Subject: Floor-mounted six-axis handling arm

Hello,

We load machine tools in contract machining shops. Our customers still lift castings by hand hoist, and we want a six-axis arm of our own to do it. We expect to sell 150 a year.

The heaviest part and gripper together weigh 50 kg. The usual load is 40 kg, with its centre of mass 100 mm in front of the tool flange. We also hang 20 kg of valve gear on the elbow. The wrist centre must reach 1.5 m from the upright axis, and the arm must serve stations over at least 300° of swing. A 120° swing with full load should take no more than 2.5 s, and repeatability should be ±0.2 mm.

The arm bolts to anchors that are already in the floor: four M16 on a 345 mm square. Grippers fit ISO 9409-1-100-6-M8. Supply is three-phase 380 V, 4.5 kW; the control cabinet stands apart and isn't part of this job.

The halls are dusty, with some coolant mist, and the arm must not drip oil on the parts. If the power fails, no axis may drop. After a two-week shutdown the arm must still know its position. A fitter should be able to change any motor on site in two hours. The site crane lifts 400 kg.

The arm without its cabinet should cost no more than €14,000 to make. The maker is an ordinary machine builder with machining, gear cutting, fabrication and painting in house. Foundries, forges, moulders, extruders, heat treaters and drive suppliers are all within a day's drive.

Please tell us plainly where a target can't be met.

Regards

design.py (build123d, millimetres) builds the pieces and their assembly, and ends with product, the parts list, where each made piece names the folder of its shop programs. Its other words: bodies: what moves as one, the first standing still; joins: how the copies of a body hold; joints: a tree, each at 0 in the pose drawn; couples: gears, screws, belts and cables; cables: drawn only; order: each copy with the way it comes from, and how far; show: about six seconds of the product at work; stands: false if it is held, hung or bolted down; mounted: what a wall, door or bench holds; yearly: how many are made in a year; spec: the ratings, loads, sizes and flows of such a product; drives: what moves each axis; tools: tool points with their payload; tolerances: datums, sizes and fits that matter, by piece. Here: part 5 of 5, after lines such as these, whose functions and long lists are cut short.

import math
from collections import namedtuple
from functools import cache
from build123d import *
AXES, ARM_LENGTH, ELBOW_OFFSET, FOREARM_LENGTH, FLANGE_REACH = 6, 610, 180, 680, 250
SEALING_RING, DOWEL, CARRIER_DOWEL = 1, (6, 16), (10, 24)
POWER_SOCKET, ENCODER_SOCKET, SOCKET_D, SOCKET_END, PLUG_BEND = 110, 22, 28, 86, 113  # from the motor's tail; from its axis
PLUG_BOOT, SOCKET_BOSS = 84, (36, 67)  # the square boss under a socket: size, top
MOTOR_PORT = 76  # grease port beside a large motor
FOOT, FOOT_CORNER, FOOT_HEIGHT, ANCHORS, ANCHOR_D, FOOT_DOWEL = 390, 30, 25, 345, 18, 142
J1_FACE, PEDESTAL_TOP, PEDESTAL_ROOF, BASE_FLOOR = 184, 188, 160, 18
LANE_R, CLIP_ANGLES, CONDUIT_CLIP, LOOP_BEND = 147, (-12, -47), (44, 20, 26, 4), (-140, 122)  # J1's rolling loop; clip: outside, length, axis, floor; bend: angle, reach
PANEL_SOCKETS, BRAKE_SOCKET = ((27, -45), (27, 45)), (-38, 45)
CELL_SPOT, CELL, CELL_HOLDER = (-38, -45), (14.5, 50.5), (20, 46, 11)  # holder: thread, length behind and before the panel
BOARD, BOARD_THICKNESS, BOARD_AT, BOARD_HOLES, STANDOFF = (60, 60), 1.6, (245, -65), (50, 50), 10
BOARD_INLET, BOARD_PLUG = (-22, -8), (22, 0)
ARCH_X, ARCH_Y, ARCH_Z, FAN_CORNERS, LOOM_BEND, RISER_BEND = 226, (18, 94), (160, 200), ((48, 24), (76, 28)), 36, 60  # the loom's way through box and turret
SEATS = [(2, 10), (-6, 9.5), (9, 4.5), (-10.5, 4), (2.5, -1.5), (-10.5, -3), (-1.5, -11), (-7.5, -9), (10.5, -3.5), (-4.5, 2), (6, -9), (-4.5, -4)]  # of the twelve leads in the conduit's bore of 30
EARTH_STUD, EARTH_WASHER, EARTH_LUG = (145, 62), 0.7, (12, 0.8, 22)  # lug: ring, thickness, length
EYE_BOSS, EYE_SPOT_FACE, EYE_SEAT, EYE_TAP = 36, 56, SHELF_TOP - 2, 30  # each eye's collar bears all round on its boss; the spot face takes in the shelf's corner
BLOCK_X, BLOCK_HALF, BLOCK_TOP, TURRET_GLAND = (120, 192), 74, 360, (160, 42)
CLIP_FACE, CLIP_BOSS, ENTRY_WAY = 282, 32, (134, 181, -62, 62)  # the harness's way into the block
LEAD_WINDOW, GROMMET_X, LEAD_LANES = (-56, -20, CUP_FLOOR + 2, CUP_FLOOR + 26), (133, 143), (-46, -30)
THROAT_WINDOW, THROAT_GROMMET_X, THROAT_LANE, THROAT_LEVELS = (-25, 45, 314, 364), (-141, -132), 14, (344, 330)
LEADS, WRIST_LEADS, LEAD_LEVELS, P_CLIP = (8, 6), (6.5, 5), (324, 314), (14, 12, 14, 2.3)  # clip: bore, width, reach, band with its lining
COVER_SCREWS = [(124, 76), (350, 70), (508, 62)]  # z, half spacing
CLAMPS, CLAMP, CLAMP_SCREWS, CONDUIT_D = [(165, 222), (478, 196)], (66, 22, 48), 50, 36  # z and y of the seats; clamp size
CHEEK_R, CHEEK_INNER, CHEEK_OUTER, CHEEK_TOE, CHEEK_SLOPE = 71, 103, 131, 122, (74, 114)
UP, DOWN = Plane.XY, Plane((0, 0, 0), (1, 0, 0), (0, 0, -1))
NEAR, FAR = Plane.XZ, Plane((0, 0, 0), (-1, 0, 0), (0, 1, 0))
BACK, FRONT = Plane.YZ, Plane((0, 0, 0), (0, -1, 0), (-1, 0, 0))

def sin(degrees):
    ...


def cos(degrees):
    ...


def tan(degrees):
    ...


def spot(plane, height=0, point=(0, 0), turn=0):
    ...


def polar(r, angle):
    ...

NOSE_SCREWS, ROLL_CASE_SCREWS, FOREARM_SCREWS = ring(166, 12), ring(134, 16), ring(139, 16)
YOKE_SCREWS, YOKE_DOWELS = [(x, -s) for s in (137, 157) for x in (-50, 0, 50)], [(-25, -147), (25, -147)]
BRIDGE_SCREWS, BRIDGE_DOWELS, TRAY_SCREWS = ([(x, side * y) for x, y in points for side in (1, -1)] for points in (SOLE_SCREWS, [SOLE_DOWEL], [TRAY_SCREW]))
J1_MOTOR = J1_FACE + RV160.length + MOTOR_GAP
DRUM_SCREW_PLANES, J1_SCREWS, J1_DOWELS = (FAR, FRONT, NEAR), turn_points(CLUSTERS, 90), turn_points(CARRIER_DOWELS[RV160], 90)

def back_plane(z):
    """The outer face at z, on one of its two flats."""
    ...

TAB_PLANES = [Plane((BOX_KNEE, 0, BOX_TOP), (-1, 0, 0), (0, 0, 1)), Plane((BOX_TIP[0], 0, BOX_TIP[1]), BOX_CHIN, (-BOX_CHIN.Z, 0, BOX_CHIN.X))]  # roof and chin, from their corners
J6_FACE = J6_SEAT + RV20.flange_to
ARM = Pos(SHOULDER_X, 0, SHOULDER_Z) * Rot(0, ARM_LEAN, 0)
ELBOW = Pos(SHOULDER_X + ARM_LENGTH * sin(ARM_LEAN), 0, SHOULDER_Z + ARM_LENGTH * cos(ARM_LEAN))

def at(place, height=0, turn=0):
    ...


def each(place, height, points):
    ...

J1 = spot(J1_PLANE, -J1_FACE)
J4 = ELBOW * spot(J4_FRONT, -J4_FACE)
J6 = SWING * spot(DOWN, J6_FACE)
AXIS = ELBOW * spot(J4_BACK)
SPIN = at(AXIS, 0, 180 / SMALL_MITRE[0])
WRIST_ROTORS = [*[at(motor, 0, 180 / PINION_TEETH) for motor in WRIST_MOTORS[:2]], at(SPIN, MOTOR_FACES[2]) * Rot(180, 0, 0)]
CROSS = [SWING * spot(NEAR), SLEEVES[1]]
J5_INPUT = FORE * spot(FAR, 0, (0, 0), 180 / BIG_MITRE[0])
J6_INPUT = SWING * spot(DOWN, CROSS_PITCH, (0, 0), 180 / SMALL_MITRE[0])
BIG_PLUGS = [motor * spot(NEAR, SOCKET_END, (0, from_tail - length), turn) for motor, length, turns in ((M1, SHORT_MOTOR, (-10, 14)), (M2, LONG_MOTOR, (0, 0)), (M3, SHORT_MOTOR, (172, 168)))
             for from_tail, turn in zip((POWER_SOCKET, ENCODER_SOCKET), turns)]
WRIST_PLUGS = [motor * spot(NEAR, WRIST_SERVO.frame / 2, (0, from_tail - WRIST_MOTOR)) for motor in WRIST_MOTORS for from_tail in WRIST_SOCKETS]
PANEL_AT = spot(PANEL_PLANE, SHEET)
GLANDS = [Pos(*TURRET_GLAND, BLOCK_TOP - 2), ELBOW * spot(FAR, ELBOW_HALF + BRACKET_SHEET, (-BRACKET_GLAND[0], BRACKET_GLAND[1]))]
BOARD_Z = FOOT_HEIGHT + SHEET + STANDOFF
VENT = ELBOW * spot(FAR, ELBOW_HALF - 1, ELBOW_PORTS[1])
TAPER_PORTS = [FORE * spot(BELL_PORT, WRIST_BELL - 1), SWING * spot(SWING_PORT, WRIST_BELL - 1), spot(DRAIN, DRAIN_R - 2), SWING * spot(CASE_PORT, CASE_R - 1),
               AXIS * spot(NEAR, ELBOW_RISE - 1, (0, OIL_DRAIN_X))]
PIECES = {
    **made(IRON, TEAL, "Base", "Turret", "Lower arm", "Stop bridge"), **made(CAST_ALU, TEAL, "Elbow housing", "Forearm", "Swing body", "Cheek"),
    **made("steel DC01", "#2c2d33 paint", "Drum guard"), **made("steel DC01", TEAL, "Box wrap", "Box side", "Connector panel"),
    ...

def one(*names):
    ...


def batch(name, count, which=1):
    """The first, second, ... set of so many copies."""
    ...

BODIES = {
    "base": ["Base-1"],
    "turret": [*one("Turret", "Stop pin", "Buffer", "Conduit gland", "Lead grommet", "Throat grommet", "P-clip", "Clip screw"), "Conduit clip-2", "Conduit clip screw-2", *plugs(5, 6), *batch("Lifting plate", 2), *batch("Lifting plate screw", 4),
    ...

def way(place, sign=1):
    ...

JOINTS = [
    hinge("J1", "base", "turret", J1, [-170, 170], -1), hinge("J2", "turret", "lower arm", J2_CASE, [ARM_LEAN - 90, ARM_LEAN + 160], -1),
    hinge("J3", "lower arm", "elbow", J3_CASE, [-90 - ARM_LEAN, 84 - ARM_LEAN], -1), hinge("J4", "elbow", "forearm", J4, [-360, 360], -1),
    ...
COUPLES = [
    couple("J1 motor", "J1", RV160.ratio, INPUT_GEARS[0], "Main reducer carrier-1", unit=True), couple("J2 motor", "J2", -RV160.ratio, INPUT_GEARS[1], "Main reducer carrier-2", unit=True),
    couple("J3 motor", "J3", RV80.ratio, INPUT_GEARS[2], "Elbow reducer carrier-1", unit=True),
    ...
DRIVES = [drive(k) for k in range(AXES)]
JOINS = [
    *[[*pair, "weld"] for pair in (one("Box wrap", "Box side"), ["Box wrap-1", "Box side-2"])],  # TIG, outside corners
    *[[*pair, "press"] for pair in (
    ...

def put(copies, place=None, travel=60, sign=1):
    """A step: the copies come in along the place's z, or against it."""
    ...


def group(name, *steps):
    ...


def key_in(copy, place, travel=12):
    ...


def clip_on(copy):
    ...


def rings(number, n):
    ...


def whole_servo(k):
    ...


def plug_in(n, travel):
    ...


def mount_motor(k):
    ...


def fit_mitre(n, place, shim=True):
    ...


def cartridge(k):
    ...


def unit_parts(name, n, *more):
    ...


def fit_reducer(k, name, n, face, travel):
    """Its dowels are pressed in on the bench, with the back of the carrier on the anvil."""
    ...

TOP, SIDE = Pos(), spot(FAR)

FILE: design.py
ORDER = [
    group("pedestal",
          group("turret", put("Turret-1"), *fit_reducer(1, "Main reducer", 1, J1, 120), put(batch("Main case screw", 16), J1, 80),
                put("Stop pin-1", J1, 90), put("Buffer-1", J1, 90), put("Conduit clip-2", J1, 110), put("Conduit clip screw-2", J1, 110),
                {"put": one("Lead grommet"), "path": [[-32, 0, 0], [0, 0, 130]]}, put("Throat grommet-1", AXIS, 240, -1), put("P-clip-1", TOP, 360), put("Clip screw-1", TOP, 360)),
          put("Base-1"), put("Taper plug-3", TAPER_PORTS[2], 20), *[put(f"Earth {part}-1", TOP, 40) for part in ("washer", "lug", "screw")],
          put(batch("Dowel", 2, 3), TOP, 20), put("Conduit clip-1", TOP, 40), put("Conduit clip screw-1", TOP, 60),
          put("Stop bridge-1", TOP, 240), put(batch("Bridge screw", 4), TOP, 50, -1), put("Cable tray-1", TOP, 40), put(batch("Tray screw", 2), TOP, 40),
          group("box",
                group("shell", put("Box wrap-1"), put(batch("Standoff", 4), TOP, 20, -1),
                      *[{"put": batch("Clinch nut", 2, k + 1), "path": [list(-6 * plane.z_dir), [-200, 0, 0]]} for k, plane in enumerate(TAB_PLANES)],
                      put("Box side-1", SIDE, 20, -1), put("Box side-2", SIDE, 20)), put("@shell"),
                {"put": one("Battery board"), "path": [[0, 0, 10], [-140, 0, 0]]},
                {"put": batch("Board screw", 4), "path": [[0, 0, 30], [-140, 0, 0]]}),
          put("@box", AXIS, 80), put("Drum guard-1", TOP, 260), *[put(f"Drum screw-{k + 1}", spot(plane), 30) for k, plane in enumerate(DRUM_SCREW_PLANES)],
          put(batch("Box screw", 4), SIDE, 100, -1), put(batch("Box screw", 4, 2), SIDE, 100), put("@turret", TOP, 120), put(batch("Main carrier screw", 12), J1, 220),
          group("panel", put("Connector panel-1"), put([*batch("Large socket", 2), *one("Small socket", "Cell holder")], PANEL_AT, 60),
                put([*batch("Large socket nut", 2), *one("Small socket nut", "Cell holder nut")], PANEL_AT, 60, -1)),
          put("@panel", PANEL_AT, 70), *[put(batch("Panel screw", 2, k + 1), spot(plane), 20) for k, plane in enumerate(TAB_PLANES)]),
    put("@pedestal"), put("Cell-1", PANEL_AT, 70), put([*batch("Large plug", 2), *one("Small plug", "Cell cap")], PANEL_AT, 30),
    put(batch("Eye bolt", 2), TOP, EYE_TAP), put("Conduit gland-1", TOP, 20), put(batch("Lifting plate", 2), TOP, 20), put(batch("Lifting plate screw", 4), TOP, 20), *mount_motor(1),
    *fit_reducer(2, "Main reducer", 2, SIDE, 180), put(batch("Main case screw", 16, 2), SIDE, 90), *mount_motor(2),
    put("Lower arm-1", SIDE, 100), put(batch("Main carrier screw", 12, 2), SIDE, 140),

    group("wrist drive", put("Pitch front tube-1"),
          group("spin shaft", put("Spin rear shaft-1"), put(rings(6802, 3), AXIS, 40, -1), put("Spin front shaft-1", AXIS, 40, -1)), put("@spin shaft", AXIS, 420),
          put("Pitch rear tube-1", AXIS, 450), put(rings(6802, 1), AXIS, 30, -1), clip_on("Snap ring-1"), put(rings(6802, 2), AXIS, 40), put("Spin seal-1", AXIS, 40),
          group("quill", put("Quill-1"), put(rings(6006, 2), AXIS, 40, -1), put(rings(6006, 1), AXIS, 30, -1), clip_on("Bore circlip 55-1"), put("Shaft seal-4", AXIS, 20)), put("@quill", AXIS, 270, -1),
          put("Shim 30-1", AXIS, 60, -1), {"put": ["Pitch key-1"], "path": [[0, 8, 0], [-30, 0, 0]]}, put("Tube mitre gear-1", AXIS, 60, -1), clip_on("Circlip 30-1"),
          put("Bearing spacer-1", AXIS, 30, -1), put("Shim 15-1", AXIS, 30, -1), {"put": ["Short key-1"], "path": [[6 * v for v in way(SPIN * spot(BACK))], [-30, 0, 0]]}, put("Small mitre gear-1", AXIS, 30, -1), clip_on("Circlip 15-1")),
    group("forearm", put("Forearm-1"), put("@wrist drive", AXIS, 300), put(batch("Quill screw", 6), AXIS, 580), put("Taper plug-1", TAPER_PORTS[0], 20),
          cartridge(1), put("@cartridge 1", CROSS[0], 80), put(batch("Sleeve screw", 4), CROSS[0], 70),
          group("pitch reducer", put(unit_parts("Pitch reducer", 1, "O-ring", "crank")), key_in("Short key-7", J5_INPUT), put("Crank mitre gear-1", SIDE, 30, -1), clip_on("Circlip 15-7")),
          put("@pitch reducer", SIDE, 70), put(batch("Wrist case screw", 16), SIDE, 60)),
    group("elbow", put("Elbow housing-1"), *fit_reducer(3, "Elbow reducer", 1, SIDE, 100), put(batch("Elbow case screw", 16), SIDE, 80), *mount_motor(3),
          group("nose", put("Nose ring-1"), put(unit_parts("Roll reducer", 1, "crank"), J4, 60), put(batch("Roll case screw", len(ROLL_CASE_SCREWS)), AXIS, 40),
                group("roll tube", put("Roll tube-1"), key_in("Roll key-1", AXIS)), put("@roll tube", AXIS, 90), clip_on("Circlip 50-2")),
          put("Roll seal-1", AXIS, 100), put("@nose", J4, 420), put(batch("Nose screw", 12), J4, 100), put(rings(6910, 1), AXIS, 90), put("Shim 50-1", AXIS, 80),
          {"put": ["Roll key-2"], "path": [[0, 8, 0], [70, 0, 0]]}, put("Roll wheel-1", AXIS, 80), clip_on("Circlip 50-3"), put(batch("Dowel", 2), AXIS, 20), *plug_in(3, 70),
          put("Sealing ring-8", VENT, 70), put("Breather-1", VENT, 70)),
    put("@elbow", SIDE, 480, -1), put(batch("Elbow carrier screw", 6), SIDE, 180),
    put("@forearm", J4, 560), *[{"put": [screw], "path": [[-32, 0, 0], list((place.position - J4.position) * 0.6)]} for screw, place in zip(batch("Forearm screw", 16), each(J4, 0, FOREARM_SCREWS))],
    put("Tube seal-1", AXIS, 80), {"put": ["Pitch key-2"], "path": [[0, 8, 0], [70, 0, 0]]}, put("Pitch wheel-1", AXIS, 80), put("Shim 30-2", AXIS, 60), put(rings(6006, 3), AXIS, 60), clip_on("Circlip 30-2"),
    key_in("Long key-1", SPIN, 120), put("Coupling shaft hub-1", AXIS, 40), put("Coupling screw-1", SPIN * spot(FRONT), 120), put("Coupling spider-1", AXIS, 20),
    put("Motor plate-1", AXIS, 150), put(batch("Plate screw", 8), AXIS, 120), put("Taper plug-5", TAPER_PORTS[4], 20),
    *[step for k in (1, 2) for step in (
        group(f"J{k + 3} motor", put(whole_servo(k + 3)), key_in(f"Motor key-{k + 3}", WRIST_ROTORS[k - 1]), put(f"Pinion-{k}", AXIS, 50, -1), put(f"Pinion washer-{k}", AXIS, 20, -1), put(f"Pinion screw-{k}", AXIS, 60, -1)),
        put(f"@J{k + 3} motor", AXIS, 260), put(batch("Wrist motor screw", 4, k), AXIS, 240))],
    group("J6 motor", put(whole_servo(6)), key_in("Motor key-6", WRIST_ROTORS[2]), put("Coupling motor hub-1", AXIS, 40, -1), put("Coupling screw-2", SPIN * spot(FRONT), 40)),
    put("@J6 motor", AXIS, 180), put(batch("Wrist motor screw", 4, 3), AXIS, 190),
    put(batch("Wrist plug", 6), SIDE, 200, -1), put("Elbow cover-1", SIDE, 30, -1), put(batch("Elbow cover screw", 6), SIDE, 30, -1),
    group("bracket", put("Cable bracket-1"), put("Conduit gland-2", SIDE, 20), put("Gland nut-1", SIDE, 50, -1), put("Air fitting-1", TOP, 20), put("Air fitting nut-1", TOP, 14, -1)),
    put("@bracket", SIDE, 100), put(batch("Bracket screw", 3), SIDE, 20),

    group("swing", put("Swing body-1"), put("Idler pin-1", CROSS[0], 50), cartridge(2), put("@cartridge 2", CROSS[0], 120), put(batch("Sleeve screw", 4, 2), CROSS[0], 80),
          group("flange reducer", put(unit_parts("Flange reducer", 1, "O-ring", "crank")), *fit_mitre(4, J6_INPUT, False)),
          put("@flange reducer", J6, 70), put(batch("Wrist case screw", 16, 2), J6, 60), put(batch("Dowel", 2, 2), SIDE, 20), *[put(f"Taper plug-{n}", TAPER_PORTS[n - 1], 20) for n in (2, 4)],
          put("Pivot seal-1", CROSS[0], 60)),
    put("@swing", CROSS[0], 260), put(rings(6810, 1), CROSS[0], 60), clip_on("Circlip 50-1"),
    put("Dowel-8", SIDE, 20), put("Cheek-1", SIDE, 60), put(batch("Yoke screw", 6), SIDE, 60), put(batch("Cheek washer", 6), SIDE, 20), put(batch("Cheek screw", 6), SIDE, 60), *plug_in(4, 30),
    group("idler", put("Idler gear-1"), put(rings(6002, 5), CROSS[0], 20), clip_on("Bore circlip 32-1")), put("@idler", CROSS[0], 40), clip_on("Circlip 15-8"),
    put(batch("Spur gear", 2), CROSS[0], 40), clip_on("Circlip 15-5"), clip_on("Circlip 15-6"), put("Cover O-ring-1", CROSS[0], 20), put("Side cover-1", CROSS[0], 20), put(batch("Side cover screw", 6), CROSS[0], 20),
    put("Tool flange-1", J6, 20), put("Dowel-7", J6, 40), put(batch("Flange screw", 6), J6, 50),
    *plug_in(1, 140), *plug_in(2, 140), put(batch("Conduit clamp", 2), SIDE, 120), put(batch("Clamp screw", 4), SIDE, 120),
    put("Arm cover-1", SIDE, 80), *[put(batch("Arm cover screw", 2, k + 1), ARM * spot(back_plane(z)), 30) for k, (z, _) in enumerate(COVER_SCREWS)],
]


# ---------------------------------------------------------------- cables
def station(body, point, heading):
    return [body, [round(v, 2) for v in point], [round(v, 3) for v in heading.normalized()]]


def via(body, place, point=(0, 0, 0), heading=(0, 0, 1)):
    plane = Plane(place)
    start = plane.from_local_coords(point)
    return station(body, start, plane.from_local_coords(Vector(point) + Vector(heading)) - start)


def cable(d, colour, *through):
    return {"d": d, "finish": f"{colour} rubber", "through": list(through)}


def run(body, place, *points):
    """Points, each with its heading."""
    return [via(body, place, p[:3], p[3:]) for p in points]


def back(stations):
    return [station(body, point, -Vector(heading)) for body, point, heading in stations[::-1]]


def lay(first, corners, last, radius, place=TOP):
    """From one station to another, in straight runs that meet in bends of that radius.
    The first and the last corner are given as their distances along those stations' headings."""
    start, end = Vector(first[1]), Vector(last[1])
    points = [start, start + Vector(first[2]) * corners[0], *[Plane(place).from_local_coords(p) for p in corners[1:-1]], end - Vector(last[2]) * corners[-1], end]
    stations = [first]
    for before, p, after in zip(points, points[1:], points[2:]):
        u, v = (p - before).normalized(), (after - p).normalized()
        half = u.get_angle(v) / 2
        for point, heading in ((p - u * radius * tan(half), u), (p + (v - u).normalized() * radius * (1 / cos(half) - 1), u + v), (p + v * radius * tan(half), v)):
            if min((point - other).length for other in (Vector(stations[-1][1]), end)) > 2.5:
                stations.append(station(first[0], point, heading))
    return [*stations, last]


def joined(first, *others):
    """Runs of stations, each of which starts where the one before it ends."""
    return [*first, *[s for other in others for s in other[1:]]]


def seated(stations, u, v):
    """The stations moved to one seat of the loom, which doesn't twist."""
    across, moved = Vector(1, 0, 0), []
    for body, point, heading in stations:
        ahead = Vector(heading)
        across = (across - ahead * across.dot(ahead)).normalized()
        moved.append(station(body, Vector(point) + across * u + across.cross(ahead) * v, ahead))
    return moved


def on_lane(body, angle, z, sense, climb=0):
    return via(body, TOP, (*polar(LANE_R, angle), z), (*polar(sense, angle + 90), climb))


def rolling_bend(turn):
    (angle, reach), rise = LOOP_BEND, (UPPER_RUN - LOWER_RUN) / 2
    return on_lane("base" if turn <= 90 else "turret", angle - math.degrees(reach * sin(turn) / LANE_R), LOWER_RUN + rise * (1 - cos(turn)), -reach * cos(turn), rise * sin(turn))


def through_throat(kind):
    return [(x, THROAT_LANE, THROAT_LEVELS[kind], 1, 0, 0) for x in THROAT_GROMMET_X]


def through_clip(rise):
    bore, width, reach, band = P_CLIP
    return [(end * width / 2, MOTOR_PORT + reach, J1_MOTOR + band + bore / 2 + rise, 1, 0, 0) for end in (-1, 1)]


def from_plug(body, n):
    return via(body, BIG_PLUGS[n - 1], (PLUG_BOOT, 0, PLUG_BEND - SOCKET_END), (1, 0, 0))


def behind_panel(point, depth=12, sense=1):
    return via("base", PANEL_AT, (*point, -depth), (0, 0, sense))


def on_socket(k, down, across):
    return behind_panel((PANEL_SOCKETS[k][0] + down, PANEL_SOCKETS[k][1] + across))


def on_board(point, sense=1):
    return via("base", Pos(*BOARD_AT, BOARD_Z), (*point, 8), (0, 0, sense))


ORANGE, GREEN = "#e0782a", "#1e9a3c"
CLAMP_AXIS = CLAMP[2] / 2
LOWER_RUN, CLIP_LEVEL, UPPER_RUN = BASE_FLOOR + CONDUIT_D / 2 + 0.5, FOOT_HEIGHT + CONDUIT_CLIP[2], CLIP_FACE - CONDUIT_CLIP[2]

# J1: the conduit lies on the base's floor, rolls up through a bend of radius 100, and is carried back by the turret, over the tray
LOOP_CONDUIT = [*[on_lane("base", CLIP_ANGLES[0] + a, z, -1) for a, z in ((5, CLIP_LEVEL), (-12, CLIP_LEVEL), (-55, LOWER_RUN), (-90, LOWER_RUN))],
                *[rolling_bend(turn) for turn in range(0, 181, 30)], *[on_lane("turret", CLIP_ANGLES[1] + a, UPPER_RUN, 1) for a in (-50, -5, 5)]]
ARM_CONDUIT = [via("turret", GLANDS[0], (0, 0, 6)), *run("turret", TOP, (*TURRET_GLAND, 384, 0, 0, 1), (134, 156, 434, -0.35, 0.93, -0.05), (44, 290, 416, -0.8, 0.6, 0.1)),
               *run("lower arm", ARM, (66, 322, 34, -0.76, -0.2, 0.62), (0, CLAMPS[0][1] + CLAMP_AXIS, CLAMPS[0][0] - 12, 0, 0, 1), (0, CLAMPS[0][1] + CLAMP_AXIS, CLAMPS[0][0] + 12, 0, 0, 1), (0, 245, 320, 0, -0.08, 1),
                    (0, CLAMPS[1][1] + CLAMP_AXIS, CLAMPS[1][0] - 12, 0, 0, 1), (0, CLAMPS[1][1] + CLAMP_AXIS, CLAMPS[1][0] + 12, 0, 0, 1), (16, 268, 595, 0.3, 0.3, 0.9)),
               *run("elbow", ELBOW, (178, 294, 58, 0.72, -0.25, 0.65)), via("elbow", GLANDS[1], (0, 0, 30), (0, 0, -1)), via("elbow", GLANDS[1], (0, 0, 6), (0, 0, -1))]

# In the box the loom stands in an arch, so that the panel can be drawn 150 mm off
FANS = [lay(via("base", TOP, (ARCH_X, 0, ARCH_Z[0]), (0, 0, -1)), corners, behind_panel(socket), LOOM_BEND + 4) for socket, corners in zip(PANEL_SOCKETS, FAN_CORNERS)]
LOWER_LOOM = joined(lay(back(FANS[0])[-1], [ARCH_Z[1] - ARCH_Z[0], (ARCH_X, ARCH_Y[1], ARCH_Z[1]), (ARCH_X, ARCH_Y[1], CLIP_LEVEL), (ARCH_X, ARCH_Y[0], CLIP_LEVEL), LOOM_BEND + 5], LOOP_CONDUIT[0], LOOM_BEND), LOOP_CONDUIT)
WHOLE_LOOM = joined(LOWER_LOOM, lay(LOOP_CONDUIT[-1], [RISER_BEND, BLOCK_TOP + 4 - UPPER_RUN], ARM_CONDUIT[0], RISER_BEND), ARM_CONDUIT)


def lead(n, colour, loom, corners, *tail):
    """Odd leads carry power, even ones an encoder's signals. The tail runs from the motor's plug; the corners lead to it from the loom."""
    kind, (u, v) = (n - 1) % 2, SEATS[n - 1]
    d, loom, tail = (LEADS if n <= 6 else WRIST_LEADS)[kind], seated(loom, u, v), back(tail)
    return cable(d, colour, *joined(back(seated(FANS[kind], u, -v)), loom, lay(loom[-1], corners, tail[0], 3 * d + 0.5, TOP if n <= 4 else ELBOW), tail))


def turret_lead(n, corners, *points):
    """To the J1 or J2 motor, through the grommet."""
    lane, kind = divmod(n - 1, 2)
    return lead(n, (ORANGE, GREEN)[kind], LOWER_LOOM, corners, from_plug("turret", n), *run("turret", TOP, *points, *[(x, LEAD_LANES[lane], LEAD_LEVELS[kind], 1, 0, 0) for x in GROMMET_X]))


def elbow_lead(n, corners, *points):
    """To the J3 motor, from behind the bracket."""
    return lead(n, (ORANGE, GREEN)[n - 5], WHOLE_LOOM, corners, from_plug("elbow", n), *run("elbow", ELBOW, *points))


def wrist_lead(n, corners):
    """To a wrist motor: from behind the bracket, across under that motor and up to its plug."""
    return lead(n, "#3a3c44", WHOLE_LOOM, corners, via("elbow", WRIST_PLUGS[n - 7], (-7, 0, 6), (-1, 0.4, 0)))


def wire(d, colour, first, corners, last):
    return cable(d, colour, *lay(first, corners, last, 3 * d + 0.5))


# Supply: 3 x 380 V, 4.5 kW, through the cabinet's isolation transformer to its six servo drives; the cabinet's two-channel stop relay cuts them and drops the brakes.
# Motor rails: cabinet drives -> large socket 1 -> each motor's power lead, with its earth core.
#   J1, J3 5.4 A (16 A peak) and J2 8.4 A (20 A peak) on 1.5 mm2; J4 to J6 2.8 A (8.5 A peak) on 0.75 mm2.
#   The leads are robot cable with thin ETFE walls for 600 V, a screen and a PUR sheath: cores of 2.0 and 1.5 mm, and a brake pair of 1.1 mm in their gaps.
# Brake rail: cabinet 24 V, fused at 6 A, one relay output an axis -> small socket -> brake cable -> the pair in each power lead; 0.9 A on J1 to J3, 0.5 A on J4 to J6.
# Encoder rail: each drive's 5 V, 0.15 A and its serial pair -> large socket 2, keyed otherwise than socket 1 -> each motor's encoder lead.
#   Each motor's thermal protector is wired to its encoder, which reports it to the drive over the serial pair.
# Back-up rail: 3.6 V cell in its holder, 0.2 mA -> cell lead -> battery board, with 100 ohms against a short and one diode an axis against charging -> back-up lead -> a core of each encoder lead.
# Protective earth: large socket 1, whose shell earths the panel -> green-yellow wire -> stud on the base; each motor frame has the earth core of its power lead.
# The twelve leads run unbroken from the sockets to the motors. Each is crimped on the bench, drawn in, and only then latched into its plug, so it can be changed alone.
CABLES = [
    cable(CONDUIT_D, "black", *LOOP_CONDUIT), cable(CONDUIT_D, "black", *ARM_CONDUIT),
    turret_lead(1, [20, (165, -45, 277), 28], (97, -110, 407, -0.5, 0.25, -1), (87, -79, 370, 0, 0.6, -1), (92, -62, 335, 0.4, 0.5, -0.6)),
    turret_lead(2, [13, (162, -37, 278), 18], (98, -98, 440, -0.3, 0.2, -1), (77, -80, 350, 0, 0.4, -1), (100, -54, 318, 0.8, 0.5, -0.3)),
    turret_lead(3, [43, (167, -41, 273), 25], (-330, -83, 400, 0.3, 0.9, -0.4), (-280, -32, 356, 0.85, 0.25, -0.3), *through_throat(0), (-97, 49, 345, 0.3, 1, 0), (-56, 90, 343, 1, 0.15, 0), *through_clip(3),
                (58, 88, 338, 1, -0.3, -0.1), (96, 24, 328, 0.1, -1, -0.1), (106, -18, 324, 0.6, -0.8, 0)),
    turret_lead(4, [12, (160, -30, 280), 21], (-338, -160, 410, 0, 1, -0.2), (-306, -62, 380, 0.6, 0.75, -0.3), *through_throat(1), (-100, 50, 330, 0.45, 1, 0), (-56, 91, 333, 1, 0.15, 0), *through_clip(-4),
                (60, 88, 328, 1, -0.3, -0.2), (100, 24, 317, 0.1, -1, 0), (110, -20, 314, 0.6, -0.8, 0)),
    elbow_lead(5, [30, 20], (135, -10, -50, 0.3, 0.6, 0.75), (212, 60, 40, 0.25, 0, 1)), elbow_lead(6, [21, 20], (140, -84, -50, 0.3, 0.6, 0.75), (196, 60, 40, 0.2, 0.2, 1)),
    wrist_lead(7, [26, (213, 33, 222), 35]), wrist_lead(8, [37, (233, 39, 220), 34]), wrist_lead(9, [23, (233, 40, 39), 39]), wrist_lead(10, [18, (248, 47, 41), 39]),
    wrist_lead(11, [16, (248, 23, 135), 39]), wrist_lead(12, [35, (277, 32, 137), 39]),
    # Brake cable, cell lead, back-up lead and earth wire; the last three are long enough to follow the panel
    wire(6, "grey", behind_panel(BRAKE_SOCKET, sense=-1), [18, (297, -55, 125), 11], on_socket(0, 0, -13)),
    wire(4, "red", behind_panel(CELL_SPOT, CELL_HOLDER[1], -1), [29, (245, -46, 198), (210, -102, 215), (200, -106, 95), 25], on_board(BOARD_INLET, -1)),
    wire(5, "red", on_board(BOARD_PLUG), [22, (278, 90, 68), (283, 90, 117), (270, 35, 117), 24], on_socket(1, 0, -10)),
    wire(4, "#9bb81f", via("base", Pos(*EARTH_STUD, FOOT_HEIGHT + EARTH_WASHER + 3), (0, 4 - EARTH_LUG[2], 0), (0, -1, 0)), [18, (217, 22, 33), (293, 70, 35), (294, -94, 51), (283, -91, 92), 29], on_socket(0, 10, -6)),
]

# Transport pose, with no tool and the brakes on: lower arm 55 degrees behind upright, forearm folded down to J3's limit, wrist straight, J1 and J4 at zero.
# Only in this pose do the two eyes straddle the centre of mass and stand above it; the robot is lifted in no other.
# Sling: an upright leg from each eye to a spreader beam 342 long, which hangs at a third of its length from the front eye,
# and a steadying sling from the hook round the lower arm below its head, which keeps the foot level. Either eye bears the whole weight while the legs come taut.
LIFT_LOADS = [{"on": eye, "newtons": 3200, "way": [0, 0, 1]} for eye in batch("Eye bolt", 2)]

# The dowels of the stop bridge and of the cheek share a shear load, so both of each pair stand in reamed holes, whose places are held closely.
DOWEL_POSITION = 0.02
TOLERANCES = {name: {"features": [{"at": list(plane.from_local_coords((*p, height))), "d": DOWEL[0], "size": "H7", "position": DOWEL_POSITION} for p in points]}
              for name, plane, height, points in (("Base", UP, FOOT_HEIGHT - 4, BRIDGE_DOWELS), ("Stop bridge", UP, FOOT_HEIGHT + 4, BRIDGE_DOWELS),
                                                  ("Swing body", FAR, CHEEK_INNER - 4, YOKE_DOWELS), ("Cheek", FAR, CHEEK_INNER + 4, YOKE_DOWELS))}

product = {
    "name": "Six-axis handling arm, 50 kg, 1.5 m", "yearly": 150, "pieces": PIECES, "bodies": BODIES, "joins": JOINS, "joints": JOINTS, "couples": COUPLES, "drives": DRIVES,
    "tools": [{"on": "Tool flange-1", "at": list(at(J6, FLANGE_REACH - J6_FACE).position), "payload_kg": 50}],
    "cables": CABLES, "order": ORDER, "stands": False, "mounted": ["Base-1"], "tolerances": TOLERANCES,
    "show": [{"move": {"J1": -20, "J2": 15, "J3": -15}, "seconds": 0.4}, {"move": {"J1": -40, "J2": 35, "J3": -30, "J5": 38}, "seconds": 0.4}, {"move": {"J1": -55, "J2": 58, "J3": -50}, "seconds": 0.6},
             {"move": {"J2": 25, "J3": -35, "J6": 90}, "seconds": 0.8}, {"move": {"J1": 120, "J6": -180}, "seconds": 2.8}, {"move": {"J2": 45, "J3": -55}, "seconds": 0.4},
             {"move": {"J4": 180}, "seconds": 0.65}, {"move": {"J2": 60, "J3": -40}, "seconds": 0.5}],
    "spec": {"grams": 300000, "volts": 380, "watts": 4500, "mates": [["Tool flange-1", "PCD 100"], ["Base-1", f"holes {ANCHORS}"]],
             "loads": [{"on": "Tool flange-1", "newtons": 490}, {"on": "Elbow housing-1", "newtons": 196}, *LIFT_LOADS]},
}
